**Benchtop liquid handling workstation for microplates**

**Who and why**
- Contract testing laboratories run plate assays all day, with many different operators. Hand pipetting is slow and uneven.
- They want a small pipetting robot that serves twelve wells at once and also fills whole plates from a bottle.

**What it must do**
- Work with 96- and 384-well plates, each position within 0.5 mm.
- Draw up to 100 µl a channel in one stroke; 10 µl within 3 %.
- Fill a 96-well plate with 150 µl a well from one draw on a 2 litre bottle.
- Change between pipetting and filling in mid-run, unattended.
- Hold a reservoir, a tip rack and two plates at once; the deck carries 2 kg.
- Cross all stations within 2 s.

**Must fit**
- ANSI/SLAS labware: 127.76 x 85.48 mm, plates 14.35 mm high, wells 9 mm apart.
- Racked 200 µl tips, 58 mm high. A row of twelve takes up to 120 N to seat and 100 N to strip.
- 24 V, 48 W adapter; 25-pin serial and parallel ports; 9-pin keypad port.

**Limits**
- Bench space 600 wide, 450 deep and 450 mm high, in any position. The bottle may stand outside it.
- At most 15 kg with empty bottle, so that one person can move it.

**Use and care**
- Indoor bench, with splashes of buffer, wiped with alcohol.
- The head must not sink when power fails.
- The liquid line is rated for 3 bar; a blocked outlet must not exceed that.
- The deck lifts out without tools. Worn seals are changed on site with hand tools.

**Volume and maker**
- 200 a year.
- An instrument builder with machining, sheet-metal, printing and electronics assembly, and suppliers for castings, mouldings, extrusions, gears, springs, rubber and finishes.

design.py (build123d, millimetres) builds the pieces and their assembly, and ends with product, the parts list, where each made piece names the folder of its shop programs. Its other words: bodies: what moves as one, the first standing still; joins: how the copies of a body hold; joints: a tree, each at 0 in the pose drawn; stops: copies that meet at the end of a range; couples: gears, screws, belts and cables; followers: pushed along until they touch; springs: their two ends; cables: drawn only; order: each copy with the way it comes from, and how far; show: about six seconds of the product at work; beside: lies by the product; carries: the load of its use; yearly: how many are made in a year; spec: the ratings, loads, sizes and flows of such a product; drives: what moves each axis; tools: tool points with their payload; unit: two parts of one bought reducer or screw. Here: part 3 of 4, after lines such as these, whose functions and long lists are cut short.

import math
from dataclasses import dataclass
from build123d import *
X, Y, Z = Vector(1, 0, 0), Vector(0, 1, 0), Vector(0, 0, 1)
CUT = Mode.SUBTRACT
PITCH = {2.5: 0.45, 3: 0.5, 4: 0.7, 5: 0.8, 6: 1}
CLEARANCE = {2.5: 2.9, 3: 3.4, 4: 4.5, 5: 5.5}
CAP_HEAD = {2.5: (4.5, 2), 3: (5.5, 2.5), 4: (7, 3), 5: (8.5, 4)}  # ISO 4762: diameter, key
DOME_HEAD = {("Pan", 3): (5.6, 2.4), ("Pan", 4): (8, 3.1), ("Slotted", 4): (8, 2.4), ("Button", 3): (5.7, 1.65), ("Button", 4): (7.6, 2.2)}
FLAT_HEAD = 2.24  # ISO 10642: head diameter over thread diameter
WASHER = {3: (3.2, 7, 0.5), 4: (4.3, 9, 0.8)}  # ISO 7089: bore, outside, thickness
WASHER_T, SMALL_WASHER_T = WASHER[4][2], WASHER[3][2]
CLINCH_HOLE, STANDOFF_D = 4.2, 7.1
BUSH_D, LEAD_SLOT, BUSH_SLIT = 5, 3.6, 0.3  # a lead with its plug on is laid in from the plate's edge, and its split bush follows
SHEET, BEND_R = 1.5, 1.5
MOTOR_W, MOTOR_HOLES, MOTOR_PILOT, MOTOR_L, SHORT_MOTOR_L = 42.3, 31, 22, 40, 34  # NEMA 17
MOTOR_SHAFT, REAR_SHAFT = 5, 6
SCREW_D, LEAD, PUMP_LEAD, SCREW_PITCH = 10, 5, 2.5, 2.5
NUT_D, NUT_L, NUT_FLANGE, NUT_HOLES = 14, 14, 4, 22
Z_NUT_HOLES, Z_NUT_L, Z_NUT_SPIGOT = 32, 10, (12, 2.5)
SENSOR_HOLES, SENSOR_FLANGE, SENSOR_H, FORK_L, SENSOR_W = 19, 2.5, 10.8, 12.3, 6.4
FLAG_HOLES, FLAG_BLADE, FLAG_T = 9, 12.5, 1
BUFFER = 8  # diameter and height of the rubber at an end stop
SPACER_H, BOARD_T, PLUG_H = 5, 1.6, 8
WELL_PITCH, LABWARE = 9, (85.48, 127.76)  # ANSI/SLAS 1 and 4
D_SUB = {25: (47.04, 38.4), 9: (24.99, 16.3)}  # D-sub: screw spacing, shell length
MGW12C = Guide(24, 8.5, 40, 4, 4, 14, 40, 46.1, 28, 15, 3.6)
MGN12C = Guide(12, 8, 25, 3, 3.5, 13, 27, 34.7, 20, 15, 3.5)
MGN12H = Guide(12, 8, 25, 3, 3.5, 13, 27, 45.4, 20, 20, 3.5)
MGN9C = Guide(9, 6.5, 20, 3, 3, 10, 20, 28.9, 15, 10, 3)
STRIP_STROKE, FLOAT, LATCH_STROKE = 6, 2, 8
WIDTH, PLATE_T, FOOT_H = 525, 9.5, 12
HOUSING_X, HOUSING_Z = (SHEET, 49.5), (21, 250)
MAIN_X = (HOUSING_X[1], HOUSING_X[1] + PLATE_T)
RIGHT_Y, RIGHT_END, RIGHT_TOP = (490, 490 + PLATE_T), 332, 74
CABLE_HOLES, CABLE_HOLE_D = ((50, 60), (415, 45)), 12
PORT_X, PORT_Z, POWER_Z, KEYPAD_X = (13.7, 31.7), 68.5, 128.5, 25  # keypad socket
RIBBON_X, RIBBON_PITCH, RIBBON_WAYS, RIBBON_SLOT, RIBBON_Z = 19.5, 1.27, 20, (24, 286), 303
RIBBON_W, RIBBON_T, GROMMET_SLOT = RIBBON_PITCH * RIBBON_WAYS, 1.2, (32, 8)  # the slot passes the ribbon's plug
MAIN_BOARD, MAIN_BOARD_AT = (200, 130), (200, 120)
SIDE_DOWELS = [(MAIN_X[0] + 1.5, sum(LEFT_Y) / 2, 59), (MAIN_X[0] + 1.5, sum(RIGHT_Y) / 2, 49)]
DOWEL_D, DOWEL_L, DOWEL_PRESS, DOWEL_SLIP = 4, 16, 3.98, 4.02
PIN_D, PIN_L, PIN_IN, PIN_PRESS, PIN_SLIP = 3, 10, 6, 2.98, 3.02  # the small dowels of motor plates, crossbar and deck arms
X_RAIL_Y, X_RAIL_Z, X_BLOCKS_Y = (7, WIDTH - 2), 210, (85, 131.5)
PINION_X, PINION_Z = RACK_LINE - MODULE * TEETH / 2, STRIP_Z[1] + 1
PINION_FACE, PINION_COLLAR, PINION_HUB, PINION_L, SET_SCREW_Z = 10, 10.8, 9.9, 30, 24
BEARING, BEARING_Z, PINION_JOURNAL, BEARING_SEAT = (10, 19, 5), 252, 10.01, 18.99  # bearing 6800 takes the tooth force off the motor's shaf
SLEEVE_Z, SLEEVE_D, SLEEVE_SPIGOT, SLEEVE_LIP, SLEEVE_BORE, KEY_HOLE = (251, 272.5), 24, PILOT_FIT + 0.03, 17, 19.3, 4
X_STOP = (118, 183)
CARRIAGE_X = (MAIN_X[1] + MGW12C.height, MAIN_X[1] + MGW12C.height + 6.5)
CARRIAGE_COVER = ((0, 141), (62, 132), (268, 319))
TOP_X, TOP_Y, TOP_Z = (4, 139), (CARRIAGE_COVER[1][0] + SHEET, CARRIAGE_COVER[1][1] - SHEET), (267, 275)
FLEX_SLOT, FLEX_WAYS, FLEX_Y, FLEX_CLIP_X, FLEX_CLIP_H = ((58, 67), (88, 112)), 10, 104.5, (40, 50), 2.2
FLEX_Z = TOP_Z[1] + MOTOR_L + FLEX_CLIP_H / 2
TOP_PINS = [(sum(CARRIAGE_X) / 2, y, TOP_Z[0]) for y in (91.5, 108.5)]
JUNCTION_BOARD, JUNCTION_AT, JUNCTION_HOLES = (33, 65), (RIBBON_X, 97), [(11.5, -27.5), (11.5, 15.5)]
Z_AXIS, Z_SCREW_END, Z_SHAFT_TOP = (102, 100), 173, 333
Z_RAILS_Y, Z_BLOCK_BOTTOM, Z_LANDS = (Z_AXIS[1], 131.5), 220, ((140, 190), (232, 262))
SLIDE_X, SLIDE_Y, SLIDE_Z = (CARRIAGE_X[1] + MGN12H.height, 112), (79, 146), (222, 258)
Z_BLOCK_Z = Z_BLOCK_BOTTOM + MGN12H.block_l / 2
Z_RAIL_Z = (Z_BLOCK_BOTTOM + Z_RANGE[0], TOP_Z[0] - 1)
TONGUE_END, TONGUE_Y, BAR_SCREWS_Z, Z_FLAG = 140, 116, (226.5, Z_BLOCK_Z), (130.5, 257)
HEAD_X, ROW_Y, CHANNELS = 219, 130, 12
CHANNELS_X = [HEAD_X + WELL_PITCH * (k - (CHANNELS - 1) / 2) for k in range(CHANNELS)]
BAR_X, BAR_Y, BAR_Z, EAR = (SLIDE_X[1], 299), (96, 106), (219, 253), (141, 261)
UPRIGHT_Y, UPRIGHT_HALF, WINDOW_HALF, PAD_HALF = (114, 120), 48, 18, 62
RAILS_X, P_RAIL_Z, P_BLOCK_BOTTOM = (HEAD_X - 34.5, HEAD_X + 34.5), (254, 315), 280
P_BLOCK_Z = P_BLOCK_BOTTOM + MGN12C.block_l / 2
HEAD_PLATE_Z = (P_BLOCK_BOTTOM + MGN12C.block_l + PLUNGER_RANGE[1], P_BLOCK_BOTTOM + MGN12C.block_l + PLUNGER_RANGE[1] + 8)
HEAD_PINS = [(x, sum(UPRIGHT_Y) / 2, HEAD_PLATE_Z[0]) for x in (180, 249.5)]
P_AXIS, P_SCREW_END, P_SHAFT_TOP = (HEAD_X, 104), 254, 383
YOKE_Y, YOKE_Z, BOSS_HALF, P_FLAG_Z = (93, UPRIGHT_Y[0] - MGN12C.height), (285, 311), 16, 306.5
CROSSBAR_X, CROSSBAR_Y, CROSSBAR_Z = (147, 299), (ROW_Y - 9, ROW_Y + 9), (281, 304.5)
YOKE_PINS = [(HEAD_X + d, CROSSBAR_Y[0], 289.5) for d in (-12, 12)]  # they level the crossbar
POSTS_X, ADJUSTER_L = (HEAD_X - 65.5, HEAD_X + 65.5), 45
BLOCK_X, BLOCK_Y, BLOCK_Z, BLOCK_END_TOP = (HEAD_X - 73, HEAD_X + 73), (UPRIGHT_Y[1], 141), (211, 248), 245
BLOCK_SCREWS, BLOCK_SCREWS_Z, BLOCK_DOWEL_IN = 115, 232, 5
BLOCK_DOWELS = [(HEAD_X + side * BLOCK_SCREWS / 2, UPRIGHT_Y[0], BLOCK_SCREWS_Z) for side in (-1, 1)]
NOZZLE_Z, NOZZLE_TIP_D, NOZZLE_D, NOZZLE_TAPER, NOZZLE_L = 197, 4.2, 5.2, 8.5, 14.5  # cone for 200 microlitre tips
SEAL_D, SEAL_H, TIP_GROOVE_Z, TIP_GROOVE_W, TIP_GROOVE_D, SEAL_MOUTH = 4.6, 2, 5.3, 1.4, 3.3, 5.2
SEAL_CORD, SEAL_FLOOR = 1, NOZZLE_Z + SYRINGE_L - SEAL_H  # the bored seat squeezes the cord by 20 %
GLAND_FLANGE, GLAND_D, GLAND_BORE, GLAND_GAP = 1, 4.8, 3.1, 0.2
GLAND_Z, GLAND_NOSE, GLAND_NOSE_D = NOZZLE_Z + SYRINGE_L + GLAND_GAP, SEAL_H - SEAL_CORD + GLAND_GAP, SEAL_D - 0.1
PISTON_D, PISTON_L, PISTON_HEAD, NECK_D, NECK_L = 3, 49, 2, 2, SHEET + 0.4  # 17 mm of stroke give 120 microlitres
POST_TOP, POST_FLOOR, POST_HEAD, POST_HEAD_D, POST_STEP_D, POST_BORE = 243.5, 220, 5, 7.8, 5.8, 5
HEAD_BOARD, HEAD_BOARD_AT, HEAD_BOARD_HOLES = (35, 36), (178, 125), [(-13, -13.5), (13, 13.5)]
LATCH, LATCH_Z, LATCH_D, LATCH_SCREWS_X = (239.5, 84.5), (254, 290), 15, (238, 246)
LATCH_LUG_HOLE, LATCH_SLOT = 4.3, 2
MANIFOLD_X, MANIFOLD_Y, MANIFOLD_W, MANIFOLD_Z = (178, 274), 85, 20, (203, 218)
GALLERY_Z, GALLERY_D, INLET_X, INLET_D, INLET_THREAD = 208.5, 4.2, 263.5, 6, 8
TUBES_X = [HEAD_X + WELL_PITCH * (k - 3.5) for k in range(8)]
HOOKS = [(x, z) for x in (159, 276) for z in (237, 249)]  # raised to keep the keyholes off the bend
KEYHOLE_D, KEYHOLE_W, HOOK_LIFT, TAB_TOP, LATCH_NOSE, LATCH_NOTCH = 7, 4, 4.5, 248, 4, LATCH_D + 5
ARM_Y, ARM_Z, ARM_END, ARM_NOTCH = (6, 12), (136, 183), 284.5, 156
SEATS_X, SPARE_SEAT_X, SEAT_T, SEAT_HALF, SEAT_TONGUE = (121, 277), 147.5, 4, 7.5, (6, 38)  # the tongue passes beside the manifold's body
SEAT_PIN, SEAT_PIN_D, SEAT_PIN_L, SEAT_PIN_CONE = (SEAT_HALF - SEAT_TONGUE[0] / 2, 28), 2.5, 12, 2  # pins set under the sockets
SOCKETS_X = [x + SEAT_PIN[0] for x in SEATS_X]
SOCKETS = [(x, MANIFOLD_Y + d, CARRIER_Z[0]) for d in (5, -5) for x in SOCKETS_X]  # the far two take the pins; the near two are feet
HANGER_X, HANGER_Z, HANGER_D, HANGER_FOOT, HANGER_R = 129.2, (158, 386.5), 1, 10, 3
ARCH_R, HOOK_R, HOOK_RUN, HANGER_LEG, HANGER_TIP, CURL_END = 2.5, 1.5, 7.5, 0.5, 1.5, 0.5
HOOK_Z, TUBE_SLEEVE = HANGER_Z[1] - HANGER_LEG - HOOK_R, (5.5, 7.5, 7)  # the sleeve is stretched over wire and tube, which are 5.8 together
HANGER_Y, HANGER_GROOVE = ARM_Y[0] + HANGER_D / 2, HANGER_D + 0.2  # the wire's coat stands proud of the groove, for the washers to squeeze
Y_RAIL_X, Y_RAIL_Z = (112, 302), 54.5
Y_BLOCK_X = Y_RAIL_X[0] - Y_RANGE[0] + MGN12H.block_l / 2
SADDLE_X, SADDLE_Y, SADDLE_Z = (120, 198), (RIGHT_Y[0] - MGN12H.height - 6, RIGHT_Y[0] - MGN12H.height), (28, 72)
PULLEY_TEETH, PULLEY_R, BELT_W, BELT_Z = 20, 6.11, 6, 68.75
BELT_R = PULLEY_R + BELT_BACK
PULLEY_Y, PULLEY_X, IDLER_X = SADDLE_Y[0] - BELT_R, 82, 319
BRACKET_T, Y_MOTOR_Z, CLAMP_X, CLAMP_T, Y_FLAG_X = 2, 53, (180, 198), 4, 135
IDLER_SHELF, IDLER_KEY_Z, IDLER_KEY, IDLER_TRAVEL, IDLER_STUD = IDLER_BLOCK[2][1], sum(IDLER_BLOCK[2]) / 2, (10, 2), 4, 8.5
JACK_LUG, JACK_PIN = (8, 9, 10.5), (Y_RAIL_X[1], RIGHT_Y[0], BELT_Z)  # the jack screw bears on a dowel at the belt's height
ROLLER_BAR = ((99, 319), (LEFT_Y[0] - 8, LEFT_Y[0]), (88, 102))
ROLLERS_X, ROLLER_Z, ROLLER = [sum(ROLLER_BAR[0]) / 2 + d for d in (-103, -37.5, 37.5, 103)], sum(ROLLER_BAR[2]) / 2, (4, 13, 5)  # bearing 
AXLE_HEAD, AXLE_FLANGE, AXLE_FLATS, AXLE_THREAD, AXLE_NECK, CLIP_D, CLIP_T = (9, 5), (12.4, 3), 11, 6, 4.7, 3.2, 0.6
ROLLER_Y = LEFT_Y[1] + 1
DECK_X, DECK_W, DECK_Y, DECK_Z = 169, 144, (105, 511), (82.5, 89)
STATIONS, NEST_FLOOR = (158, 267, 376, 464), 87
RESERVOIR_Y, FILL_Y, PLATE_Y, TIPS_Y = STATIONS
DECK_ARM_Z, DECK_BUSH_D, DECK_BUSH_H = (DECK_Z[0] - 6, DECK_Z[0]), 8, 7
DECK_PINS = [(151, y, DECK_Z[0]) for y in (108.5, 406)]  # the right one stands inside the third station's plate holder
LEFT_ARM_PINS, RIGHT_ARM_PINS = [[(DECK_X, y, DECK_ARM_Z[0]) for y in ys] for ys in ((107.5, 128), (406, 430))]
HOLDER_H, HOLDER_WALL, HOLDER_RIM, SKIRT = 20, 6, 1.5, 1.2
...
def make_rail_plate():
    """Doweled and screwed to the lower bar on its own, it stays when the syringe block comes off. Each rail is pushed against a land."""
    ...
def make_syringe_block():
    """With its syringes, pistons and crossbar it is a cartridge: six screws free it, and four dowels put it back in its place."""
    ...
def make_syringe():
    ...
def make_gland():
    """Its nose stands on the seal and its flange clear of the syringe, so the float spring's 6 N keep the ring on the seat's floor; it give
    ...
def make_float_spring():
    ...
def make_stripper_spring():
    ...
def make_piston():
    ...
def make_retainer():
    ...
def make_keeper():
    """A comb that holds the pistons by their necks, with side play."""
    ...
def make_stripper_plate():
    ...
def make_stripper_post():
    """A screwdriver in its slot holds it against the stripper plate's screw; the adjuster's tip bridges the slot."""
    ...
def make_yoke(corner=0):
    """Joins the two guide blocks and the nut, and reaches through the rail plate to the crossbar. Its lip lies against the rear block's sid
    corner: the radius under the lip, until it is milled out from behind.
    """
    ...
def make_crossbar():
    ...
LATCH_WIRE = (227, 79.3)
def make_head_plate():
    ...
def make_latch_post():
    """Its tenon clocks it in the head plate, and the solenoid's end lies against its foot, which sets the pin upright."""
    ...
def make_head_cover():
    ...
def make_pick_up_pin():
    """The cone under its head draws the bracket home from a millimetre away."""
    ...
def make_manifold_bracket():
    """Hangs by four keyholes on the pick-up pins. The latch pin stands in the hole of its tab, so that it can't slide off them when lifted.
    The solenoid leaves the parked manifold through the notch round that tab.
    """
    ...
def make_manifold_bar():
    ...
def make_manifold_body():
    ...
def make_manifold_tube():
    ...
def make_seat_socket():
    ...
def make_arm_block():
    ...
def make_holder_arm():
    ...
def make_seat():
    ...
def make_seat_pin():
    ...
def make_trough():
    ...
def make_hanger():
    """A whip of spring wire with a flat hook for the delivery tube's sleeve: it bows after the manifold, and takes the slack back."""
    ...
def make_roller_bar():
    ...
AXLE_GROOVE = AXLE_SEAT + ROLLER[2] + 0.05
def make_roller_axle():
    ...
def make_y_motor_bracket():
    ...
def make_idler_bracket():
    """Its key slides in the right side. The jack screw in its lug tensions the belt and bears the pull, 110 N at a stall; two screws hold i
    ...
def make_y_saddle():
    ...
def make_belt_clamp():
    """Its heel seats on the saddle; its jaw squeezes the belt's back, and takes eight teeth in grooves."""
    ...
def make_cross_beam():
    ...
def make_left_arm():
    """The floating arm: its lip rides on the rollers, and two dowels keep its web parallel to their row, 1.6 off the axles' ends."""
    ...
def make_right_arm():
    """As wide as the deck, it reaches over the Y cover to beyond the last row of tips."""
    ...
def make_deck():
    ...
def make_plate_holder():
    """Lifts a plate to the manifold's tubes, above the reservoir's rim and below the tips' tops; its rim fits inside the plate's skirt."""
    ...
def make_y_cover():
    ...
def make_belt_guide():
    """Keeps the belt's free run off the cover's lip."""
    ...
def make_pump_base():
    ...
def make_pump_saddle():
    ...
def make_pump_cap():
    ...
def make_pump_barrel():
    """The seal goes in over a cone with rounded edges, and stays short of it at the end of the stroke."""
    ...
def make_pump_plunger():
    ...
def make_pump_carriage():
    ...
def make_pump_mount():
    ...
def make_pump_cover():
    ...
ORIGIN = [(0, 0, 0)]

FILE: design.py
def make_screw(fix):
    d, length, tip = fix.d, fix.length, 0.12 * fix.d
    shank = [(0, -length), (d - 2 * tip, -length), (d, tip - length)]
    with BuildPart() as screw:
        if fix.head == "Cap":
            across, key = CAP_HEAD[d]
            turned([*shank, (d, 0), (across, 0), (across, 0.9 * d), (0.91 * across, d), (0, d)])
            hexagon(key, (0.45 * d, d), CUT)
        elif fix.head == "Flat":
            turned([*shank, (d, (1 - FLAT_HEAD) * d / 2), (FLAT_HEAD * d, 0), (0, 0)])
            hexagon(0.65 * d, (-0.44 * d, 0), CUT)
        else:
            across, high = DOME_HEAD[fix.head, d]
            turned([*shank, (d, 0), (across, 0), (across, high, high * (0.85 if fix.head == "Button" else 0.6)), (0, high)])
            if fix.head == "Button":
                hexagon(0.65 * d, (0.4 * high, high), CUT)
            elif fix.head == "Slotted":
                block(pair(0, across), pair(0, 0.3 * d), (0.55 * high, high), CUT)
            else:
                block(pair(0, d), pair(0, 0.22 * d), (0.4 * high, high), CUT)
                block(pair(0, 0.22 * d), pair(0, d), (0.4 * high, high), CUT)
    return screw.part


def make_ring(bore, outside, height):
    with BuildPart() as ring:
        turned([(bore, 0), (outside, 0), (outside, height), (bore, height)])
    return ring.part


def make_nut(d, across_flats, height):
    with BuildPart() as nut:
        hexagon(across_flats, (0, height))
        bored(ORIGIN, Z, d, height)
    return nut.part


def make_set_screw():
    with BuildPart() as screw:
        turned([(0, -3), (2.3, -3), (3, -2.64), (3, 0), (0, 0)])
        hexagon(1.5, (-1.2, 0), CUT)
    return screw.part


def make_dowel(d, length):
    with BuildPart() as dowel:
        turned([(0, 0), (0.8 * d, 0), (d, 0.1 * d), (d, length - 0.1 * d), (0.8 * d, length), (0, length)])
    return dowel.part


def make_bearing_ring(seat, race):
    """A ring of the pinion's bearing, with the edges of its seat broken."""
    edge, width = seat + math.copysign(0.6, race - seat), BEARING[2]
    with BuildPart() as ring:
        turned([(race, 0), (edge, 0), (seat, 0.3), (seat, width - 0.3), (edge, width), (race, width)])
    return ring.part


def make_clinch_nut():
    with BuildPart() as nut:
        turned([(3, -0.9), (CLINCH_HOLE, -0.9), (CLINCH_HOLE, 0), (6.3, 0), (6.3, 1.5), (3, 1.5)])
    return nut.part


def make_e_clip():
    with BuildPart() as clip:
        add(make_ring(CLIP_D, 7, CLIP_T))
        block((0, 4), pair(0, 2.7), (0, CLIP_T), CUT)
    return clip.part


def make_o_ring(bore, cord):
    with BuildPart() as ring:
        Torus((bore + cord) / 2, cord / 2)
    return ring.part


def make_rubber_stud(d, height, thread, length, taper=0):
    """A foot or buffer on a threaded stud."""
    with BuildPart() as stud:
        turned([(0, -length), (thread, -length), (thread, 0), (d, 0), (d - taper, height, taper or 0.4), (0, height)])
    return stud.part


def make_pad():
    with BuildPart() as pad:
        turned([(0, -3), (6.7, -3), (8, 0), (0, 0)])
    return pad.part


def make_cable_bush(hole, length):
    bore = hole - 1.9
    with BuildPart() as bush:
        turned([(bore, -length), (hole + 0.2, -length), (hole + 0.2, 0), (hole + 1.5, 0), (hole + 1.5, 0.8), (bore, 0.8)])
        block((0, hole), pair(0, BUSH_SLIT), (-length, 0.8), CUT)
    return bush.part


def make_ribbon_grommet():
    """Split; its lips hold it in the sheet, and its slit grips the ribbon."""
    with BuildPart() as grommet:
        for zs, lip in (((-SHEET - 1, -SHEET), 1), ((-SHEET, 0), 0), ((0, 1), 1)):
            prism("z", zs, oblong(*[pair(0, size + 2 * lip) for size in GROMMET_SLOT], 1 + lip))
        block(pair(0, RIBBON_W + 0.6), pair(0, RIBBON_T), (-SHEET - 1, 1), CUT)
    return grommet.part


def make_ribbon_clip():
    wide = RIBBON_PITCH * FLEX_WAYS + 0.6
    with BuildPart() as clip:
        block(FLEX_CLIP_X, pair(FLEX_Y, wide + 5), pair(FLEX_Z, FLEX_CLIP_H))
        block(FLEX_CLIP_X, pair(FLEX_Y, wide), pair(FLEX_Z, RIBBON_T), CUT)
    return clip.part


def make_spacer(across_flats, height, d, stud, socket):
    with BuildPart() as spacer:
        hexagon(across_flats, (0, height))
        rods(ORIGIN, -Z, d, stud)
        bored([(0, 0, height)], -Z, d, socket)
    return spacer.part


STANDOFF_L, STANDOFF_THREAD, POST_STUD = 8, 7, 6
COVER_POST_L = PUMP_COVER[2][1] - STANDOFF_L - PUMP_BASE[2][1]


def make_standoff():
    # Its head lies on the sheet, into which the press sinks it
    with BuildPart() as standoff:
        hexagon(7.9, (0, 0.3))
        rods(ORIGIN, -Z, STANDOFF_D, STANDOFF_L)
        bored([(0, 0, -STANDOFF_L)], Z, 4, STANDOFF_THREAD)
    return standoff.part


def rail_section(guide, gap):
    w, h = guide.rail_w / 2 + gap, guide.rail_h
    side = [(w, 0), (w, h - 3 + gap), (w - 0.7, h - 2.6 + gap), (w - 0.7, h - 1.8 - gap), (w, h - 1.4 - gap), (w, h + gap)]
    return side + [(-u, v) for u, v in reversed(side)]


def make_rail(guide, span):
    holes = [(s - span[0], 0, 0) for s in rail_holes(guide, span)]
    with BuildPart() as rail:
        prism("x", (0, span[1] - span[0]), rail_section(guide, 0))
        bored(holes, Z, guide.screw + 0.5, guide.rail_h)
        bored([(x, 0, guide.seat) for x, _, _ in holes], Z, 2 * guide.screw, guide.rail_h)
    return rail.part


def block_holes(guide):
    return [(x, y, guide.height) for x, y in square(0, 0, guide.along, guide.across)]


def make_guide_block(guide):
    low = guide.rail_h - 5 if guide.rail_h > 7 else 2.2
    with BuildPart() as slider:
        block(pair(0, guide.block_l - 12), pair(0, guide.block_w), (low, guide.height))
        block(pair(0, guide.block_l), pair(0, guide.block_w - 0.6), (low, guide.height - 0.4))
        prism("x", pair(0, guide.block_l), rail_section(guide, 0.02), CUT)
        bored(block_holes(guide), -Z, 3, guide.tap)
    return slider.part


MOTOR_TAPS = [(x, y, 0) for x, y in motor_holes(0, 0)]


def make_stator(length, shaft):
    """NEMA 17 body: its face at z = 0, its plug socket toward +x."""
    def chamfered(c):
        h = MOTOR_W / 2
        return [(s * u, s * v) for s in (1, -1) for u, v in ((h, c - h), (h, h - c), (h - c, h), (c - h, h))]

    with BuildPart() as stator:
        prism("z", (-length, 0), chamfered(6))
        prism("z", (-8, 0), chamfered(3.5))
        prism("z", (-length, 9 - length), chamfered(3.5))
        rods(ORIGIN, Z, MOTOR_PILOT, 2)
        block((0, MOTOR_W / 2 + 4), pair(0, 16), (1 - length, 8 - length))
        bored([(0, 0, 2)], -Z, shaft + 0.04, length + 2)
        bored([(0, 0, -6)], -Z, 22.4, length - 12)
        bored(MOTOR_TAPS, -Z, 3, 4.8)
    return stator.part


def rotor_core(length):
    rods([(0, 0, -6.02)], -Z, 22, length - 12.04)


def make_rotor(shaft):
    with BuildPart() as rotor:
        rods([(0, 0, shaft)], -Z, MOTOR_SHAFT, shaft + MOTOR_L)
        rotor_core(MOTOR_L)
        block((MOTOR_SHAFT / 2 - 0.5, 3), (-3, 3), (4, shaft), CUT)
    return rotor.part


def make_screw_rotor(length, screw, rear, lead):
    """A rotor whose shaft is a trapezoidal lead screw, with a plain end behind the motor."""
    starts, crest, root = round(lead / SCREW_PITCH), SCREW_D / 2, (SCREW_D - SCREW_PITCH) / 2
    turns = int((screw - 2.5) // lead)
    begin = screw - turns * lead

    def at(r, part):
        return Vector(r, 0).rotate(Axis.Z, 360 * part / starts)

    with BuildSketch() as section:
        with BuildLine():
            for k in range(starts):
                marks = [at(r, k + n / 8) for n, r in enumerate((crest, crest, crest, (crest + root) / 2, root, root, root, (crest + root) / 2, crest))]
                for n in range(0, 8, 2):
                    ThreePointArc(*marks[n:n + 3])
        make_face()
    turn = Solid.extrude_linear_with_rotation(section.face(), (0, 0, 0), Z * lead, 360)
    ends, flanks = turn.faces().filter_by(GeomType.PLANE).sort_by(Axis.Z), turn.faces().filter_by(GeomType.PLANE, reverse=True)
    thread = Solid(Shell([ends[0], Pos(0, 0, (turns - 1) * lead) * ends[1], *[Pos(0, 0, k * lead) * f for k in range(turns) for f in flanks]]))
    with BuildPart() as rotor:
        rods([(0, 0, begin)], -Z, REAR_SHAFT, begin + rear)
        rotor_core(length)
        with Locations((0, 0, begin)):
            add(thread, clean=False)
    return rotor.part


def make_screw_nut(holes, length=NUT_L, spigot=None):
    with BuildPart() as nut:
        prism("z", (0, NUT_FLANGE), oblong(pair(0, holes + 8), pair(0, NUT_D + 2), 5))
        rods(ORIGIN, Z, NUT_D, length)
        if spigot:
            rods(ORIGIN, -Z, spigot[0] - 0.03, spigot[1])
        bored([(0, 0, length)], -Z, SCREW_D + 0.1, 2 * length)
        bored([(x, 0, 0) for x in pair(0, holes)], Z, CLEARANCE[3], NUT_FLANGE)
    return nut.part


def toothed_wheel(flange_d):
    """Twenty teeth between two flanges, about the belt's middle."""
    with BuildSketch(Plane.XY.offset(-3.5)) as teeth:
        Circle(PULLEY_R)
        with PolarLocations(PULLEY_R - 0.2, PULLEY_TEETH):
            Circle(0.56, mode=CUT)
    extrude(teeth.sketch, 7)
    rods([(0, 0, 3.5), (0, 0, -4.25)], Z, flange_d, 0.75)


PULLEY_SCREW_Z = -8


def make_pulley():
    with BuildPart() as pulley:
        toothed_wheel(16)
        rods([(0, 0, -4.25)], -Z, 10, 7.5)
        bored([(0, 0, -12)], Z, MOTOR_SHAFT, 17)
        bored([(0, 0, PULLEY_SCREW_Z)], X, 3, 6)
    return pulley.part


def make_idler_wheel():
    with BuildPart() as wheel:
        toothed_wheel(16)
        bored([(0, 0, -5)], Z, 6.04, 10)
        bored([(0, 0, 3.25)], Z, 8.4, 1)
    return wheel.part


def make_idler_axle():
    top = BELT_Z - IDLER_SHELF
    with BuildPart() as axle:
        turned([(0, -IDLER_STUD), (4, -IDLER_STUD), (4, 0), (8, 0), (8, top - 4.27), (6, top - 4.27), (6, top + 3.27), (8, top + 3.27), (8, top + 4.25), (0, top + 4.25)])
        hexagon(3, (top + 1.75, top + 4.25), CUT)
    return axle.part


def make_belt():
    with BuildPart() as belt:
        with BuildSketch():
            SlotCenterToCenter(IDLER_X - PULLEY_X, 2 * BELT_R)
            SlotCenterToCenter(IDLER_X - PULLEY_X, 2 * PULLEY_R, mode=CUT)
        extrude(amount=BELT_W / 2, both=True)
    return belt.part


def make_sensor():
    with BuildPart() as sensor:
        prism("z", (0, SENSOR_FLANGE), oblong(pair(0, SENSOR_HOLES + 5.6), pair(0, SENSOR_W), 2.5))
        block(pair(0, FORK_L), pair(0, SENSOR_W), (0, SENSOR_H))
        block(pair(0, 3.2), pair(0, SENSOR_W), (SENSOR_FLANGE + 0.2, SENSOR_H), CUT)
        bored([(x, 0, 0) for x in pair(0, SENSOR_HOLES)], Z, 3.2, SENSOR_FLANGE)
    return sensor.part


LATCH_PIN_L = 26  # its nose, one stroke long, is all that stands out of the case


def make_solenoid_case():
    length, (rear, front) = LATCH_Z[1] - LATCH_Z[0], [Vector(seat) - Vector(*LATCH, LATCH_Z[0]) for seat in LATCH_FIX.seats]
    inside = LATCH_PIN_L - LATCH_STROKE
    with BuildPart() as case:
        rods(ORIGIN, Z, LATCH_D, length)
        prism("y", (rear.Y, rear.Y + LATCH_FIX.grip), [(rear.X - 4.5, length), (6, length), (front.X + 5, length + 1), (front.X + 5, front.Z + 5, 4), (rear.X - 4.5, rear.Z + 5, 4)])
        bored([rear, front], Y, LATCH_LUG_HOLE, LATCH_FIX.grip)
        bored(ORIGIN, Z, 8.06, inside)
        bored([(0, 0, inside - 2)], Z, 10.2, 2 + LATCH_STROKE)
    return case.part


def make_solenoid_pin():
    with BuildPart() as pin:
        turned([(0, 0), (LATCH_NOSE - 1, 0), (LATCH_NOSE, 0.5), (LATCH_NOSE, LATCH_STROKE), (8, LATCH_STROKE), (8, LATCH_PIN_L - 2),
                (10, LATCH_PIN_L - 2), (10, LATCH_PIN_L), (0, LATCH_PIN_L)])
    return pin.part


LOCK_D = 2.85  # 4-40 UNC


def make_d_sub(pins, male):
    """Its flange lies behind the wall, at z = 0."""
    spacing, shell = D_SUB[pins]
    contacts = [((k - (pins - 1) / 2) * 1.385, 1.42 * (1 - 2 * (k % 2)), 0) for k in range(pins)]
    locks = [(x, 0, 0) for x in pair(0, spacing)]

    def outline(grow):
        u, v = shell / 2 + grow, 3.95 + grow
        return [(1.4 - u, -v, 2), (u - 1.4, -v, 2), (u, v, 2), (-u, v, 2)]

    with BuildPart() as plug:
        prism("z", (-1, 0), oblong(pair(0, spacing + 6), pair(0, 12.5), 1))
        prism("z", (-8, 6), outline(0.65 * male))
        rods(locks, -Z, 5, 5)
        bored(locks, -Z, LOCK_D, 5)
        if male:
            prism("z", (0.5, 6), outline(0.2), CUT)
            rods(contacts, Z, 1, 5.5)
        else:
            prism("z", (5.6, 6), outline(-0.5), CUT)
            bored(contacts, Z, 1.3, 6)
    return plug.part


def make_jack():
    with BuildPart() as jack:
        turned([(0, -13), (6.5, -13), (6.5, -8), (8, -8), (8, 0), (10, 0), (10, 2), (5.7, 2), (5.7, -7), (2, -7), (2, 0.5), (0, 0.5)])
    return jack.part


def make_rocker():
    with BuildPart() as switch:
        block(pair(0, 19), pair(0, 12.7), (-11, 0))
        prism("z", (0, 2), oblong(pair(0, 21), pair(0, 15), 0.8))
        prism("y", pair(0, 10), [(-8.3, 2), (8.3, 2), (8.3, 5.1), (0, 3.2), (-8.3, 3.1)])
        for x in pair(0, 7):
            block(pair(x, 0.8), pair(0, 4.8), (-17.1, -11))
    return switch.part


HOSE_BORE, HOSE_D, TUBING_BORE, TUBING_D, BARB_L, TUBING_BARB = 4, 8.5, 3.2, 4.8, 10, 9


def barbed(point, way, bore, length):
    """A stem with two barbs, for a hose of that bore."""
    rods([point], way, bore + 0.2, length - 6)
    cones([Vector(point) + way * (length - back) for back in (3, 6)], way, 1.25 * bore, 0.9 * bore, 3)


def fluted(d, span):
    """The finger grip of a Luer collar."""
    with BuildSketch(Plane.XY.offset(span[0])) as flutes:
        with PolarLocations(d / 2 + 0.3, 10):
            Circle(0.9)
    extrude(flutes.sketch, span[1] - span[0], mode=CUT)


def make_port_barb():
    with BuildPart() as barb:
        hexagon(7, (0, BARB_HEX))
        rods(ORIGIN, -Z, 5, PORT_THREAD)
        barbed((0, 0, BARB_HEX), Z, HOSE_BORE, BARB_L)
        bored([(0, 0, -PORT_THREAD)], Z, 2.5, PORT_THREAD + BARB_HEX + BARB_L)
    return barb.part


HOSE_MOUTH = Pos(HOSE_R, 0, HOSE_STRAIGHT) * Rot(0, HOSE_TURN, 0) * Pos(-HOSE_R, 0, HOSE_END)


def make_hose():
    with BuildPart() as hose:
        with BuildLine(Plane.XZ) as path:
            start = Line((0, 0), (0, HOSE_STRAIGHT))
            curve = JernArc(start @ 1, start % 1, HOSE_R, -HOSE_TURN)
            Line(curve @ 1, curve @ 1 + (curve % 1) * HOSE_END)
        with BuildSketch():
            Circle(HOSE_D / 2)
            Circle(HOSE_BORE / 2, mode=CUT)
        sweep(path=path.line)
    return hose.part

def make_check_valve():
    with BuildPart() as valve:
        turned([(0, 0), (7.5, 0), (7.5, 3), (11, 4), (11, 9), (10, 9), (10, 10), (11, 10), (11, 14), (7, 15), (7, VALVE_L), (0, VALVE_L)])
        fluted(11, (3, 9))
        barbed(ORIGIN[0], -Z, HOSE_BORE, HOSE_END - 0.2)
        barbed((0, 0, VALVE_L), Z, TUBING_BORE, TUBING_BARB)
        bored([(0, 0, -HOSE_END)], Z, 2.2, HOSE_END + VALVE_L + TUBING_BARB)
    return valve.part


INLET_COLLAR_D, INLET_COLLAR_L = 10.5, 10


def make_inlet_fitting():
    """Straight: the tube leaves it level, 17 above the plate that is being filled, and rises from there to the hanger."""
    with BuildPart() as fitting:
        turned([(0, -INLET_THREAD), (INLET_D, -INLET_THREAD), (INLET_D, 0), (INLET_COLLAR_D, 0), (INLET_COLLAR_D, INLET_COLLAR_L, 1), (0, INLET_COLLAR_L)])
        fluted(INLET_COLLAR_D, (2, INLET_COLLAR_L))
        barbed((0, 0, INLET_COLLAR_L), Z, TUBING_BORE, TUBING_BARB)
        bored([(0, 0, -INLET_THREAD)], Z, 2.2, INLET_THREAD + INLET_COLLAR_L + TUBING_BARB)
    return fitting.part


def make_end_seal():
    with BuildPart() as seal:
        turned([(0, -4), (GALLERY_D + 0.8, -4), (GALLERY_D + 0.8, 0), (7, 0), (7, 2.5), (0, 2.5)])
    return seal.part


def make_bottle():
    """A 2 litre wide-mouth jar, with its mould's seam and a sunk panel for a label."""
    def outline(wall):
        d, top = BOTTLE_D - 2 * wall, CAP_Z[1] - 2
        return [(0, wall), (d, wall, 16 - wall), (d, 172 - wall / 2, 26 - wall), (BOTTLE_NECK - 2 * wall, 189 - wall / 2, 4 + wall), (BOTTLE_NECK - 2 * wall, top), (0, top)]

    (wide, proud), (low, high) = BOTTLE_SEAM, BOTTLE_PANEL
    with BuildPart() as bottle:
        turned(outline(-proud))
        block(pair(0, wide), pair(0, 2 * BOTTLE_D), (3, 185), Mode.INTERSECT)
        turned(outline(0))
        with BuildSketch(Plane.XY.offset(low)) as panel:
            Circle(BOTTLE_D)
            Circle(BOTTLE_D / 2 - 0.3, mode=CUT)
            split(bisect_by=Plane.YZ.offset(2))
        extrude(panel.sketch, high - low, mode=CUT)
        turned([(0, CAP_Z[0] - 4.5), (BOTTLE_NECK + 3, CAP_Z[0] - 4.5), (BOTTLE_NECK + 3, CAP_Z[0] - 2), (0, CAP_Z[0] - 2)])
        turned(outline(1.3), CUT)
        turned([(BOTTLE_NECK - 9, CAP_Z[0] - 2), (BOTTLE_NECK, CAP_Z[0] - 2), (BOTTLE_NECK, CAP_Z[1] - 2), (BOTTLE_NECK - 9, CAP_Z[1] - 2)])
    return bottle.part


def make_bottle_cap():
    z0, z1 = CAP_Z
    with BuildPart() as cap:
        turned([(6, z1 - 2), (BOTTLE_NECK, z1 - 2), (BOTTLE_NECK, z0), (CAP_D, z0), (CAP_D, z1, 1.5), (6, z1)])
        with BuildSketch(Plane.XY.offset(z0 + 1.5)):
            with PolarLocations(CAP_D / 2, 120):
                Rectangle(1, 1, rotation=45)
        extrude(amount=z1 - z0 - 3.5, mode=CUT)
        bored([(14, 22, z1)], -Z, 1.5, 2)  # vent
    return cap.part


LUER_H = 18


def make_luer():
    with BuildPart() as luer:
        turned([(3, 5 - CAP_Z[1]), (4.8, 5 - CAP_Z[1]), (4.8, -8), (6, -8), (6, 0), (8, 0), (8, 4), (11, 4), (11, 11), (7, 12), (3.8, 13), (3.8, LUER_H), (3, LUER_H)])
        fluted(11, (4, 12))
    return luer.part


def make_microplate():
    # The plates, the reservoir and the tips that the robot works with
    w, l = LABWARE
    with BuildPart() as plate:
        prism("z", (0, 2.4), oblong(pair(0, w), pair(0, l), 3.2))
        prism("z", (2.4, PLATE_H), oblong(pair(0, w - 2), pair(0, l - 2), 2.2))
        prism("z", (0, 1.8), oblong(pair(0, w - 2 * SKIRT), pair(0, l - 2 * SKIRT), 2), CUT)
        with Locations((0, 0, PLATE_H)), GridLocations(WELL_PITCH, WELL_PITCH, 8, 12):
            Hole(3.4, 10.8)
    return plate.part


def make_tip_rack():
    (w, l), mouth_d, mouth_l, taper = LABWARE, NOZZLE_D + 0.1, TIP_SEAT + 1, (NOZZLE_D - NOZZLE_TIP_D) / NOZZLE_TAPER
    tips = [(WELL_PITCH * (i - 3.5), WELL_PITCH * (k - 5.5), TIP_RACK_H) for i in range(8) for k in range(12)]
    with BuildPart() as rack:
        prism("z", (0, TIP_RACK_H), oblong(pair(0, w), pair(0, l), 3.2))
        prism("z", (0, TIP_RACK_H - 1.5), oblong(pair(0, w - 2 * SKIRT), pair(0, l - 2 * SKIRT), 2), CUT)
        rods(tips, Z, 7, TIP_TOP - TIP_RACK_H)
        cones(tips, -Z, NOZZLE_D, 1, TIP_SEAT + TIP_REACH - TIP_TOP + TIP_RACK_H)
        cones([(x, y, TIP_TOP) for x, y, _ in tips], -Z, mouth_d, mouth_d - taper * mouth_l, mouth_l, CUT)  # a 200 microlitre tip's cone, which squeezes the nozzle's ring
    return rack.part


def make_reservoir():
    w, l = LABWARE
    with BuildPart() as reservoir:
        prism("z", (0, 24), oblong(pair(0, w), pair(0, l), 3.2))
        prism("z", (1.5, 24), oblong(pair(0, w - 3), pair(0, l - 3), 2), CUT)
    return reservoir.part


# ---------------------------------------------------------------- places that assembly and cables share
X_MOTOR = on((PINION_X, Z_AXIS[1], TOP_Z[1]), -Z, -X)
Z_MOTOR = on((*Z_AXIS, TOP_Z[1]), -Z, -Y)
P_MOTOR = on((*P_AXIS, HEAD_PLATE_Z[1]), -Z, Y)
Y_MOTOR = on((PULLEY_X, PULLEY_Y, Y_MOTOR_Z), Z, -Y)
PUMP_MOTOR = on((PUMP_MOUNT_X[1], PUMP_SCREW_Y, PUMP_Z), -X, -Y)
PULLEY = on((PULLEY_X, PULLEY_Y, BELT_Z), Z, -Y)
HOSES = [on((BARREL_X[0] - BARB_HEX, BARREL_Y, PUMP_Z + dz), -X, (-Y).rotate(Axis.X, -roll)) for dz, roll in ((-PORT_OFFSET, 0), (PORT_OFFSET, 38))]
VALVES = [hose * HOSE_MOUTH for hose in HOSES]
INLET = on((INLET_X, MANIFOLD_Y - MANIFOLD_W / 2, GALLERY_Z), -Y)
HOOK_SLEEVE = on((HANGER_X + 2 * ARCH_R + HOOK_R + (HOOK_RUN - TUBE_SLEEVE[2]) / 2, HANGER_Y, HOOK_Z + (HANGER_D - TUBE_SLEEVE[0]) / 2), X)
D_SUBS = [(on((PORT_X[0], SHEET, PORT_Z), -Y, Z), 25), (on((PORT_X[1], SHEET, PORT_Z), -Y, Z), 25), (on((KEYPAD_X, WIDTH - SHEET, PORT_Z), Y, Z), 9)]
CLINCHES = [(m - X * SHEET, -X) for m in HOUSING_FIX.mouths] + [(Vector(p) + X * 2 * SHEET, X) for p in PANEL_FIX.seats + WALL_STUDS]
MAIN_PLACE = on((MAIN_X[0] - SPACER_H, *MAIN_BOARD_AT), -X, -Y)
JUNCTION_PLACE, HEAD_PLACE = Pos(*JUNCTION_AT, TOP_Z[1] + SPACER_H), Pos(*HEAD_BOARD_AT, HEAD_PLATE_Z[1] + SPACER_H)
END_STOPS = [*[on(p, X) for p in X_ENDS], *[on(p, -Y) for p in Y_ENDS], on(Z_END, X)]
END_STOP_DEPTHS = (8, 8, 8, 8, 6)
DOWELS = [*[on(p, X) for p in SIDE_DOWELS], on((CARRIAGE_X[1] - 0.5, *X_STOP), -X), *[p * Pos(0, 0, -d) for p, d in zip(END_STOPS, END_STOP_DEPTHS)],
          *[on(Vector(p) - Y * BLOCK_DOWEL_IN, Y) for p in BLOCK_DOWELS], on(Vector(JACK_PIN) + Y * DOWEL_L / 2, -Y)]
SMALL_DOWELS = [on(Vector(p) - way * PIN_IN, way) for pins, way in ((TOP_PINS + HEAD_PINS, Z), (YOKE_PINS, Y), (LEFT_ARM_PINS + RIGHT_ARM_PINS, Z)) for p in pins]
ADJUSTER_LOCKS = [on((x, ROW_Y, CROSSBAR_Z[0]), -Z) for x in POSTS_X]
HOLDERS = [Pos(DECK_X, FILL_Y, NEST_FLOOR), on((DECK_X, PLATE_Y, NEST_FLOOR), Z, Y)]
WORK_Y = HEAD_X - DECK_X  # Y, with the nests under the nozzles


def screws(name):
    fixings = [f for f in FIXINGS if f.name == name]
    screw = make_screw(fixings[0])
    return [on(seat, f.way) * screw for f in fixings for seat in f.seats]


def washers(d):
    washer = make_ring(*WASHER[d])
    return [on(Vector(seat) - f.way * WASHER[d][2], f.way) * washer for f in FIXINGS if f.washer and f.d == d for seat in f.seats]


def copies(part, places):
    return [place * part for place in places]


if __name__ == "__main__":
    stator, screw_stator, screw_nut = make_stator(MOTOR_L, MOTOR_SHAFT), make_stator(MOTOR_L, REAR_SHAFT), make_screw_nut(NUT_HOLES)
    assembly = Compound(children=[
        Pos() * make_main_plate(),  # Main plate-1
        Pos() * make_left_side(),  # Left side-1
        Pos() * make_right_side(),  # Right side-1
        Pos() * make_tie_bar(),  # Tie bar-1
        *copies(make_rubber_stud(20, FOOT_H, 4, 7.5, 2), [on(p, -Z) for p in REAR_FEET + FRONT_FEET]),  # Foot
        *copies(make_dowel(DOWEL_D, DOWEL_L), DOWELS),  # Dowel
        *copies(make_dowel(PIN_D, PIN_L), SMALL_DOWELS),  # Small dowel
        *copies(make_ring(DOWEL_D + 0.05, BUFFER, BUFFER), END_STOPS),  # Stop sleeve
        on(Z_BUFFER, -Z) * make_rubber_stud(BUFFER, BUFFER, 3, 5),  # Buffer-1
        Pos() * make_housing(),  # Housing-1
        Pos() * make_rear_panel(),  # Rear panel-1
        *copies(make_clinch_nut(), [on(*c) for c in CLINCHES]),  # Clinch nut
        *copies(make_spacer(5.5, 7, 3, 6, 4), [on(p, -X) for p in WALL_STUDS]),  # Wall stud
        D_SUBS[0][0] * make_d_sub(25, True),  # Serial port-1
        D_SUBS[1][0] * make_d_sub(25, False),  # Parallel port-1
        D_SUBS[2][0] * make_d_sub(9, False),  # Keypad port-1
        *copies(make_spacer(4.75, 4.8, LOCK_D, 6, 3.5), [place * Pos(x, 0, SHEET) for place, pins in D_SUBS for x in pair(0, D_SUB[pins][0])]),  # Screw lock
        on((PORT_X[0], 0, POWER_Z), -Y) * make_jack(),  # Power jack-1
        on((PORT_X[0], SHEET, POWER_Z), Y, Z) * make_nut(8, 13, 4),  # Jack nut-1
        on((PORT_X[1], 0, POWER_Z), -Y, Z) * make_rocker(),  # Rocker switch-1
        MAIN_PLACE * make_main_board(),  # Main board-1
        JUNCTION_PLACE * make_junction_board(),  # Junction board-1
        HEAD_PLACE * make_head_board(),  # Head board-1
        *copies(make_spacer(5, SPACER_H, 3, 5, 4.2), [on(p, f.way) for f in (MAIN_BOARD_FIX, JUNCTION_FIX, HEAD_BOARD_FIX) for p in spacer_feet(f)]),  # Board spacer
        *copies(make_cable_bush(BUSH_D, 8), [Pos(*X_SENSOR_WIRE, TOP_Z[1]), Pos(*LATCH_WIRE, HEAD_PLATE_Z[1])]),  # Cable bush
        *copies(make_cable_bush(CABLE_HOLE_D, PLATE_T), [on((MAIN_X[0], y, z), -X) for y, z in CABLE_HOLES]),  # Frame bush
        *copies(make_ribbon_grommet(), [Pos(*RIBBON_SLOT, HOUSING_Z[1]), on((RIBBON_X, CARRIAGE_COVER[1][1], RIBBON_Z), Y)]),  # Ribbon grommet
        Pos() * make_ribbon_clip(),  # Ribbon clip-1
        *copies(make_sensor(), [on(X_SENSOR, -Z, X), on(Y_SENSOR, -Y, Z), on(Z_SENSOR, -Z, Y), on(P_SENSOR, -Z, Y), on(PUMP_SENSOR, Z, Y)]),  # Home sensor
        *copies(make_home_flag(), [on((Y_FLAG_X, sum(SADDLE_Y) / 2, SADDLE_Z[0] - FLAG_T)), on((Z_FLAG[0], BAR_Y[0], Z_FLAG[1]), -Y),
                                   on((RAILS_X[0], YOKE_Y[0], P_FLAG_Z), -Y), on((PUMP_FLAG_X, *PUMP_FLAG_FIX.seats[0][1:]), Y)]),  # Home flag

        on((MAIN_X[1], X_RAIL_Y[0], X_RAIL_Z), X, Y) * make_rail(MGW12C, X_RAIL_Y),  # X rail-1
        *copies(make_guide_block(MGW12C), [on((MAIN_X[1], y, X_RAIL_Z), X, Y) for y in X_BLOCKS_Y]),  # X block
        Pos() * make_rack_strip(),  # Rack strip-1
        Pos() * make_rack(),  # Rack-1
        Pos() * make_x_flag(),  # X flag-1
        Pos() * make_carriage_plate(),  # Carriage plate-1
        Pos() * make_gusset(),  # Gusset-1
        Pos() * make_top_plate(),  # Top plate-1
        Pos() * make_carriage_cover(),  # Carriage cover-1
        Pos() * make_ribbon_plate(),  # Ribbon plate-1
        X_MOTOR * stator,  # X motor-1
        X_MOTOR * make_rotor(24),  # X rotor-1
        Pos(PINION_X, Z_AXIS[1], PINION_Z) * make_pinion(),  # Pinion-1
        Pos(PINION_X, Z_AXIS[1], SLEEVE_Z[0]) * make_bearing_sleeve(),  # Bearing sleeve-1
        Pos(PINION_X, Z_AXIS[1], BEARING_Z) * make_bearing_ring(BEARING[0], 12.9),  # Pinion bearing inner ring-1
        Pos(PINION_X, Z_AXIS[1], BEARING_Z) * make_bearing_ring(BEARING[1], 12.95),  # Pinion bearing-1
        *copies(make_set_screw(), [on((PINION_X - 5, Z_AXIS[1], PINION_Z + SET_SCREW_Z), -X), PULLEY * on((5, 0, PULLEY_SCREW_Z), X)]),  # Set screw

        *copies(make_rail(MGN12H, Z_RAIL_Z), [on((CARRIAGE_X[1], y, Z_RAIL_Z[0]), X, Z) for y in Z_RAILS_Y]),  # Z rail
        *copies(make_guide_block(MGN12H), [on((CARRIAGE_X[1], y, Z_BLOCK_Z), X, Z) for y in Z_RAILS_Y]),  # Z block
        Z_MOTOR * screw_stator,  # Z motor-1
        Z_MOTOR * make_screw_rotor(MOTOR_L, TOP_Z[1] - Z_SCREW_END, Z_SHAFT_TOP - TOP_Z[1], LEAD),  # Z screw-1
        on((*Z_AXIS, SLIDE_Z[1]), Z, Y) * make_screw_nut(Z_NUT_HOLES, Z_NUT_L, Z_NUT_SPIGOT),  # Z nut-1
        Pos() * make_z_slide(),  # Z slide-1

        Pos() * make_lower_bar(),  # Lower bar-1
        Pos() * make_rail_plate(),  # Rail plate-1
        Pos() * make_syringe_block(),  # Syringe block-1
        Pos() * make_retainer(),  # Retainer-1
        *copies(make_syringe(), [Pos(x, ROW_Y, NOZZLE_Z) for x in CHANNELS_X]),  # Syringe
        *copies(make_o_ring(PISTON_D, SEAL_CORD), [Pos(x, ROW_Y, SEAL_FLOOR + SEAL_CORD / 2) for x in CHANNELS_X]),  # Piston seal
        *copies(make_o_ring(3.2, 1), [Pos(x, ROW_Y, NOZZLE_Z + TIP_GROOVE_Z + TIP_GROOVE_W / 2) for x in CHANNELS_X]),  # Tip seal
        *copies(make_gland(), [Pos(x, ROW_Y, GLAND_Z) for x in CHANNELS_X]),  # Gland
        *copies(make_float_spring(), [Pos(x, ROW_Y, GLAND_Z + GLAND_FLANGE) for x in CHANNELS_X]),  # Float spring
        *copies(make_piston(), [Pos(x, ROW_Y, CROSSBAR_Z[0] + PISTON_HEAD - PISTON_L) for x in CHANNELS_X]),  # Piston
        *copies(make_stripper_post(), [Pos(x, ROW_Y, BLOCK_Z[0]) for x in POSTS_X]),  # Stripper post
        *copies(make_stripper_spring(), [Pos(x, ROW_Y, POST_FLOOR) for x in POSTS_X]),  # Stripper spring
        Pos() * make_stripper_plate(),  # Stripper plate-1
        *copies(make_rail(MGN12C, P_RAIL_Z), [on((x, UPRIGHT_Y[0], P_RAIL_Z[0]), -Y, Z) for x in RAILS_X]),  # Plunger rail
        *copies(make_guide_block(MGN12C), [on((x, UPRIGHT_Y[0], P_BLOCK_Z), -Y, Z) for x in RAILS_X]),  # Plunger block
        *copies(make_pad(), [on((x, P_AXIS[1] - 2.5, BAR_Z[1]), -Z) for x in RAILS_X]),  # Pad
        Pos() * make_yoke(),  # Yoke-1
        Pos() * make_crossbar(),  # Crossbar-1
        Pos() * make_keeper(),  # Keeper-1
        *copies(make_nut(4, 7, 3.2), [place * Pos(0, 0, WASHER_T) for place in ADJUSTER_LOCKS]),  # Nut M4
        Pos() * make_head_plate(),  # Head plate-1
        P_MOTOR * screw_stator,  # Plunger motor-1
        P_MOTOR * make_screw_rotor(MOTOR_L, HEAD_PLATE_Z[1] - P_SCREW_END, P_SHAFT_TOP - HEAD_PLATE_Z[1], LEAD),  # Plunger screw-1
        Pos(*P_AXIS, YOKE_Z[0] - NUT_FLANGE) * screw_nut,  # Plunger nut-1
        Pos() * make_latch_post(),  # Latch post-1
        Pos(*LATCH, LATCH_Z[0]) * make_solenoid_case(),  # Latch solenoid-1
        Pos(*LATCH, LATCH_Z[0] - LATCH_STROKE) * make_solenoid_pin(),  # Latch pin-1
        Pos() * make_head_cover(),  # Head cover-1

        *copies(make_pick_up_pin(), [on((x, BAR_Y[0], z), -Y) for x, z in HOOKS]),  # Pick-up pin
        Pos() * make_manifold_bracket(),  # Manifold bracket-1
        Pos() * make_manifold_bar(),  # Manifold bar-1
        Pos() * make_manifold_body(),  # Manifold body-1
        *copies(make_manifold_tube(), [Pos(x, MANIFOLD_Y, NOZZLE_Z) for x in TUBES_X]),  # Manifold tube
        *copies(make_end_seal(), [on((x, MANIFOLD_Y, GALLERY_Z), way) for x, way in zip(MANIFOLD_X, (-X, X))]),  # End seal
        INLET * make_inlet_fitting(),  # Inlet fitting-1
        *copies(make_seat_socket(), [Pos(*at) for at in SOCKETS]),  # Seat socket
        Pos() * make_arm_block(),  # Arm block-1
        Pos() * make_holder_arm(),  # Holder arm-1
        *copies(make_seat(), [Pos(x, sum(ARM_Y) / 2, ARM_Z[1]) for x in SEATS_X]),  # Seat
        *copies(make_seat_pin(), [Pos(x, sum(ARM_Y) / 2 + SEAT_PIN[1], ARM_Z[1]) for x in SOCKETS_X]),  # Seat pin
        Pos() * make_trough(),  # Priming trough-1
        Pos(HANGER_X, HANGER_Y, 0) * make_hanger(),  # Tube hanger-1
        HOOK_SLEEVE * make_ring(*TUBE_SLEEVE),  # Tube sleeve-1

        Pos() * make_roller_bar(),  # Roller bar-1
        *copies(make_roller_axle(), [on((x, ROLLER_BAR[1][0], ROLLER_Z), Y) for x in ROLLERS_X]),  # Roller axle
        *copies(make_ring(ROLLER[0], 6.9, ROLLER[2]), [on((x, ROLLER_Y, ROLLER_Z), Y) for x in ROLLERS_X]),  # Roller inner ring
        *copies(make_ring(6.95, *ROLLER[1:]), [on((x, ROLLER_Y, ROLLER_Z), Y) for x in ROLLERS_X]),  # Roller
        *copies(make_e_clip(), [on((x, ROLLER_BAR[1][0] + AXLE_GROOVE, ROLLER_Z), Y, -Z) for x in ROLLERS_X]),  # E-clip
        on((Y_RAIL_X[0], RIGHT_Y[0], Y_RAIL_Z), -Y) * make_rail(MGN12H, Y_RAIL_X),  # Y rail-1
        on((Y_BLOCK_X, RIGHT_Y[0], Y_RAIL_Z), -Y) * make_guide_block(MGN12H),  # Y block-1
        Pos() * make_y_motor_bracket(),  # Y motor bracket-1
        Y_MOTOR * stator,  # Y motor-1
        Y_MOTOR * make_rotor(20),  # Y rotor-1
        PULLEY * make_pulley(),  # Pulley-1
        Pos() * make_idler_bracket(),  # Idler bracket-1
        Pos(IDLER_X, PULLEY_Y, IDLER_SHELF) * make_idler_axle(),  # Idler axle-1

        Pos(IDLER_X, PULLEY_Y, BELT_Z) * make_idler_wheel(),  # Idler-1
        Pos((PULLEY_X + IDLER_X) / 2, PULLEY_Y, BELT_Z) * make_belt(),  # Belt-1
        Pos() * make_y_saddle(),  # Y saddle-1
        Pos() * make_belt_clamp(),  # Belt clamp-1
        Pos() * make_cross_beam(),  # Cross beam-1
        Pos() * make_left_arm(),  # Left arm-1
        Pos() * make_right_arm(),  # Right arm-1
        *copies(make_ring(3.1, DECK_BUSH_D, DECK_BUSH_H), [Pos(*at) for at in DECK_PINS]),  # Deck bush
        Pos() * make_y_cover(),  # Y cover-1
        Pos() * make_belt_guide(),  # Belt guide-1
        Pos() * make_deck(),  # Deck-1
        *copies(make_plate_holder(), HOLDERS),  # Plate holder
        *copies(make_microplate(), [place * Pos(0, 0, HOLDER_H) for place in HOLDERS]),  # Microplate
        on((DECK_X, RESERVOIR_Y, NEST_FLOOR), Z, Y) * make_reservoir(),  # Reservoir-1
        on((DECK_X, TIPS_Y, NEST_FLOOR), Z, Y) * make_tip_rack(),  # Tip rack-1

        Pos() * make_pump_base(),  # Pump base-1
        *copies(make_nut(3, 5.5, 2.4), [on(mouth, -Z) for mouth in PUMP_SENSOR_FIX.mouths]),  # Nut M3
        Pos() * make_pump_saddle(),  # Pump saddle-1
        Pos() * make_pump_cap(),  # Pump cap-1
        on((BARREL_X[0], BARREL_Y, PUMP_Z), X, Z) * make_pump_barrel(),  # Pump barrel-1
        on((BARREL_X[0] + BARREL_FLOOR, BARREL_Y, PUMP_Z), X) * make_pump_plunger(),  # Pump plunger-1
        on((BARREL_X[0] + BARREL_FLOOR + PLUNGER_GROOVE_Z, BARREL_Y, PUMP_Z), X) * make_o_ring(16.5, 2),  # Plunger seal-1
        Pos(PUMP_RAIL_X[0], PUMP_RAIL_Y, PUMP_BASE[2][1]) * make_rail(MGN9C, PUMP_RAIL_X),  # Pump rail-1
        Pos(PUMP_BLOCK_X, PUMP_RAIL_Y, PUMP_BASE[2][1]) * make_guide_block(MGN9C),  # Pump block-1
        Pos() * make_pump_carriage(),  # Pump carriage-1
        Pos() * make_pump_mount(),  # Pump mount-1
        PUMP_MOTOR * make_stator(SHORT_MOTOR_L, REAR_SHAFT),  # Pump motor-1
        PUMP_MOTOR * make_screw_rotor(SHORT_MOTOR_L, PUMP_MOUNT_X[1] - PUMP_SCREW_END, SHORT_MOTOR_L, PUMP_LEAD),  # Pump screw-1
        on((PUSHER_X[0] - NUT_FLANGE, PUMP_SCREW_Y, PUMP_Z), X, Y) * screw_nut,  # Pump nut-1
        Pos() * make_pump_cover(),  # Pump cover-1
        *copies(make_standoff(), [Pos(*at, PUMP_COVER[2][1]) for at in (COVER_POST, COVER_SPARE)]),  # Cover standoff
        on((*COVER_POST, PUMP_COVER[2][1] - STANDOFF_L), -Z) * make_spacer(7, COVER_POST_L, 4, POST_STUD, 9),  # Cover post-1
        *copies(make_port_barb(), [on((BARREL_X[0], BARREL_Y, z), -X) for z in pair(PUMP_Z, 2 * PORT_OFFSET)]),  # Port barb
        *copies(make_hose(), HOSES),  # Port hose
        VALVES[0] * make_check_valve(),  # Inlet valve-1
        VALVES[1] * make_check_valve(),  # Outlet valve-1
        Pos(*BOTTLE_AT) * make_bottle(),  # Bottle-1
        Pos(*BOTTLE_AT) * make_bottle_cap(),  # Bottle cap-1
        Pos(*BOTTLE_AT, CAP_Z[1]) * make_luer(),  # Luer fitting-1

        *washers(3),  # Washer M3
        *(washers(4) + copies(make_ring(*WASHER[4]), ADJUSTER_LOCKS)),  # Washer M4
        *screws("Button screw M3x8"),  # Button screw M3x8
        *screws("Button screw M3x12"),  # Button screw M3x12
        *screws("Button screw M4x8"),  # Button screw M4x8
        *screws("Cap screw M2.5x4"),  # Cap screw M2.5x4
        *screws("Cap screw M2.5x6"),  # Cap screw M2.5x6
        *screws("Cap screw M2.5x8"),  # Cap screw M2.5x8
        *screws("Cap screw M2.5x12"),  # Cap screw M2.5x12
        *screws("Cap screw M3x6"),  # Cap screw M3x6
        *screws("Cap screw M3x8"),  # Cap screw M3x8
        *screws("Cap screw M3x10"),  # Cap screw M3x10
        *screws("Cap screw M3x12"),  # Cap screw M3x12
        *screws("Cap screw M3x14"),  # Cap screw M3x14
        *screws("Cap screw M3x16"),  # Cap screw M3x16
        *screws("Cap screw M4x10"),  # Cap screw M4x10
        *screws("Cap screw M4x12"),  # Cap screw M4x12
        *screws("Cap screw M4x16"),  # Cap screw M4x16
        *screws("Cap screw M4x25"),  # Cap screw M4x25
        *screws("Cap screw M4x35"),  # Cap screw M4x35
        *screws("Cap screw M4x45"),  # Cap screw M4x45
        *screws("Cap screw M5x16"),  # Cap screw M5x16
        *screws("Flat screw M3x12"),  # Flat screw M3x12
        *screws("Flat screw M4x16"),  # Flat screw M4x16
        *screws("Pan screw M3x5"),  # Pan screw M3x5
        *screws("Pan screw M3x6"),  # Pan screw M3x6
        *screws("Pan screw M3x14"),  # Pan screw M3x14
        *screws("Pan screw M4x8"),  # Pan screw M4x8
        *screws("Slotted screw M4x6"),  # Slotted screw M4x6
    ])


# ---------------------------------------------------------------- the product
def numbered(piece, *numbers):
    return [f"{piece}-{n}" for n in numbers]


def each(piece, count):
    return numbered(piece, *range(1, count + 1))


def named(*fixings):
    """The copies of these screwed joints: washers, then screws."""
    names = []
    for fix in fixings:
        earlier = FIXINGS[:[f is fix for f in FIXINGS].index(True)]
        for piece, before in ((f"Washer M{fix.d:g}", [f for f in earlier if f.washer and f.d == fix.d]), (fix.name, [f for f in earlier if f.name == fix.name]))[not fix.washer:]:
            first = sum(len(f.seats) for f in before) + 1
            names += numbered(piece, *range(first, first + len(fix.seats)))
    return names


def put(names, way=None, travel=30):
    step = {"put": [names] if isinstance(names, str) else names}
    return step | {"from": list(way), "travel": travel} if way else step


def screw_in(*fixings):
    steps = []
    for fix in fixings:
        names, count = named(fix), len(fix.seats)
        steps += [put(names[k:k + count], fix.way, fix.length + 1) for k in range(0, len(names), count)]
    return steps


def screw_rail(fix, guide, blocks, places, along, shifts):
    """A rail's screws, each with the blocks slid far enough off it."""
    def uncovered(seat, shift):
        return all(abs(Vector(seat).dot(along) - at - shift) > guide.block_l / 2 + fix.d for at in places)

    steps = {}
    for name, seat in zip(named(fix), fix.seats):
        steps.setdefault(next(shift for shift in (0, *shifts) if uncovered(seat, shift)), []).append(name)
    return [put(names, fix.way, guide.height + fix.length) | ({"aside": {b: list(along * shift) for b in blocks}} if shift else {}) for shift, names in steps.items()]


def group(name, steps, way, travel):
    return [{"group": name, "steps": steps}, put("@" + name, way, travel)]


def thread(male, d, start, way, length, pitch=None):
    return {"male": male, "d": d, "pitch": pitch or PITCH[d], "from": list(Vector(start)), "to": list(Vector(start) + way * length)}


def made(material, finish, *names):
    return {name: {"folder": name.lower().replace(" ", "_").replace("-", "_"), "material": material, "finish": finish} for name in names}


def bought(name, finish, material, grams, **more):
    return {"bought": name, "finish": finish, "material": material, "grams": grams, **more}


def guide_set(axis, title, guide, rail_grams, block_grams):
    name = f"linear guide {title}"
    return {f"{axis} rail": bought(name, "stainless steel", "stainless steel 420", rail_grams),
            f"{axis} block": bought(name, "dark grey paint", "stainless steel 420", block_grams, threads=[thread(False, 3, p, -Z, guide.tap) for p in block_holes(guide)])}


def motor_set(axis, name, grams, screw_grams=0):
    parts = {f"{axis} motor": bought(name, "dark grey paint", "steel", grams, threads=[thread(False, 3, p, -Z, 4.8) for p in MOTOR_TAPS])}
    if screw_grams:
        return parts | {f"{axis} screw": bought(name, "stainless steel", "stainless steel 303", screw_grams), f"{axis} nut": bought(name, "black plastic", "acetal (POM)", 3)}
    return parts | {f"{axis} rotor": bought(name, "steel", "steel", 70)}


def spacer(name, finish, material, grams, d, height, stud, socket, pitch=None):
    return bought(name, finish, material, grams, threads=[thread(True, d, (0, 0, 0), -Z, stud, pitch), thread(False, d, (0, 0, height), -Z, socket, pitch)])


def d_sub(name, pins, finish):
    return bought(name, finish, "steel", pins / 2, threads=[thread(False, LOCK_D, (x, 0, 0), -Z, 5, 0.635) for x in pair(0, D_SUB[pins][0])])


STANDARD = {"Cap": "ISO4762", "Pan": "ISO7045", "Button": "ISO7380", "Flat": "ISO10642"}
BLACK, POWDER, STAINLESS = "#141416 anodised aluminium", "#161618 paint", "stainless steel"
PIECES = {
    **made("aluminium 6061-T6", BLACK, "Main plate", "Left side", "Right side", "Tie bar", "Rack strip", "Carriage plate", "Gusset", "Top plate", "Z slide", "Lower bar",
           "Rail plate", "Syringe block", "Yoke", "Crossbar", "Head plate", "Latch post", "Manifold bar", "Arm block", "Holder arm", "Seat", "Seat socket", "Roller bar", "Y saddle",
           "Idler bracket", "Belt clamp", "Belt guide", "Cross beam", "Left arm", "Right arm", "Deck", "Pump base", "Pump saddle", "Pump cap", "Pump carriage", "Pump mount", "Bearing sleeve"),
    **made("aluminium 5052-H32", POWDER, "Housing", "Rear panel", "Carriage cover", "Head cover", "Y cover", "Pump cover", "Ribbon plate"),
    **made("aluminium 5052-H32", BLACK, "Manifold bracket", "X flag"),
    **made("structural steel S355", POWDER, "Y motor bracket"),
    **made("stainless steel 304", STAINLESS, "Retainer", "Keeper", "Stripper plate", "Home flag", "Float spring", "Stripper spring"),
    **made("spring steel", POWDER, "Tube hanger"),
    **made("stainless steel 303", STAINLESS, "Rack", "Syringe", "Piston", "Stripper post", "Pick-up pin", "Seat pin", "Roller axle"),
    **made("stainless steel 316", STAINLESS, "Manifold tube"),
    **made("stainless steel Nitronic 60", STAINLESS, "Pinion"),  # it doesn't gall on the 303 rack
    **made("acetal (POM)", "black plastic", "Gland", "Plate holder"),
    **made("PVC", "#8d8f8c plastic", "Manifold body"),
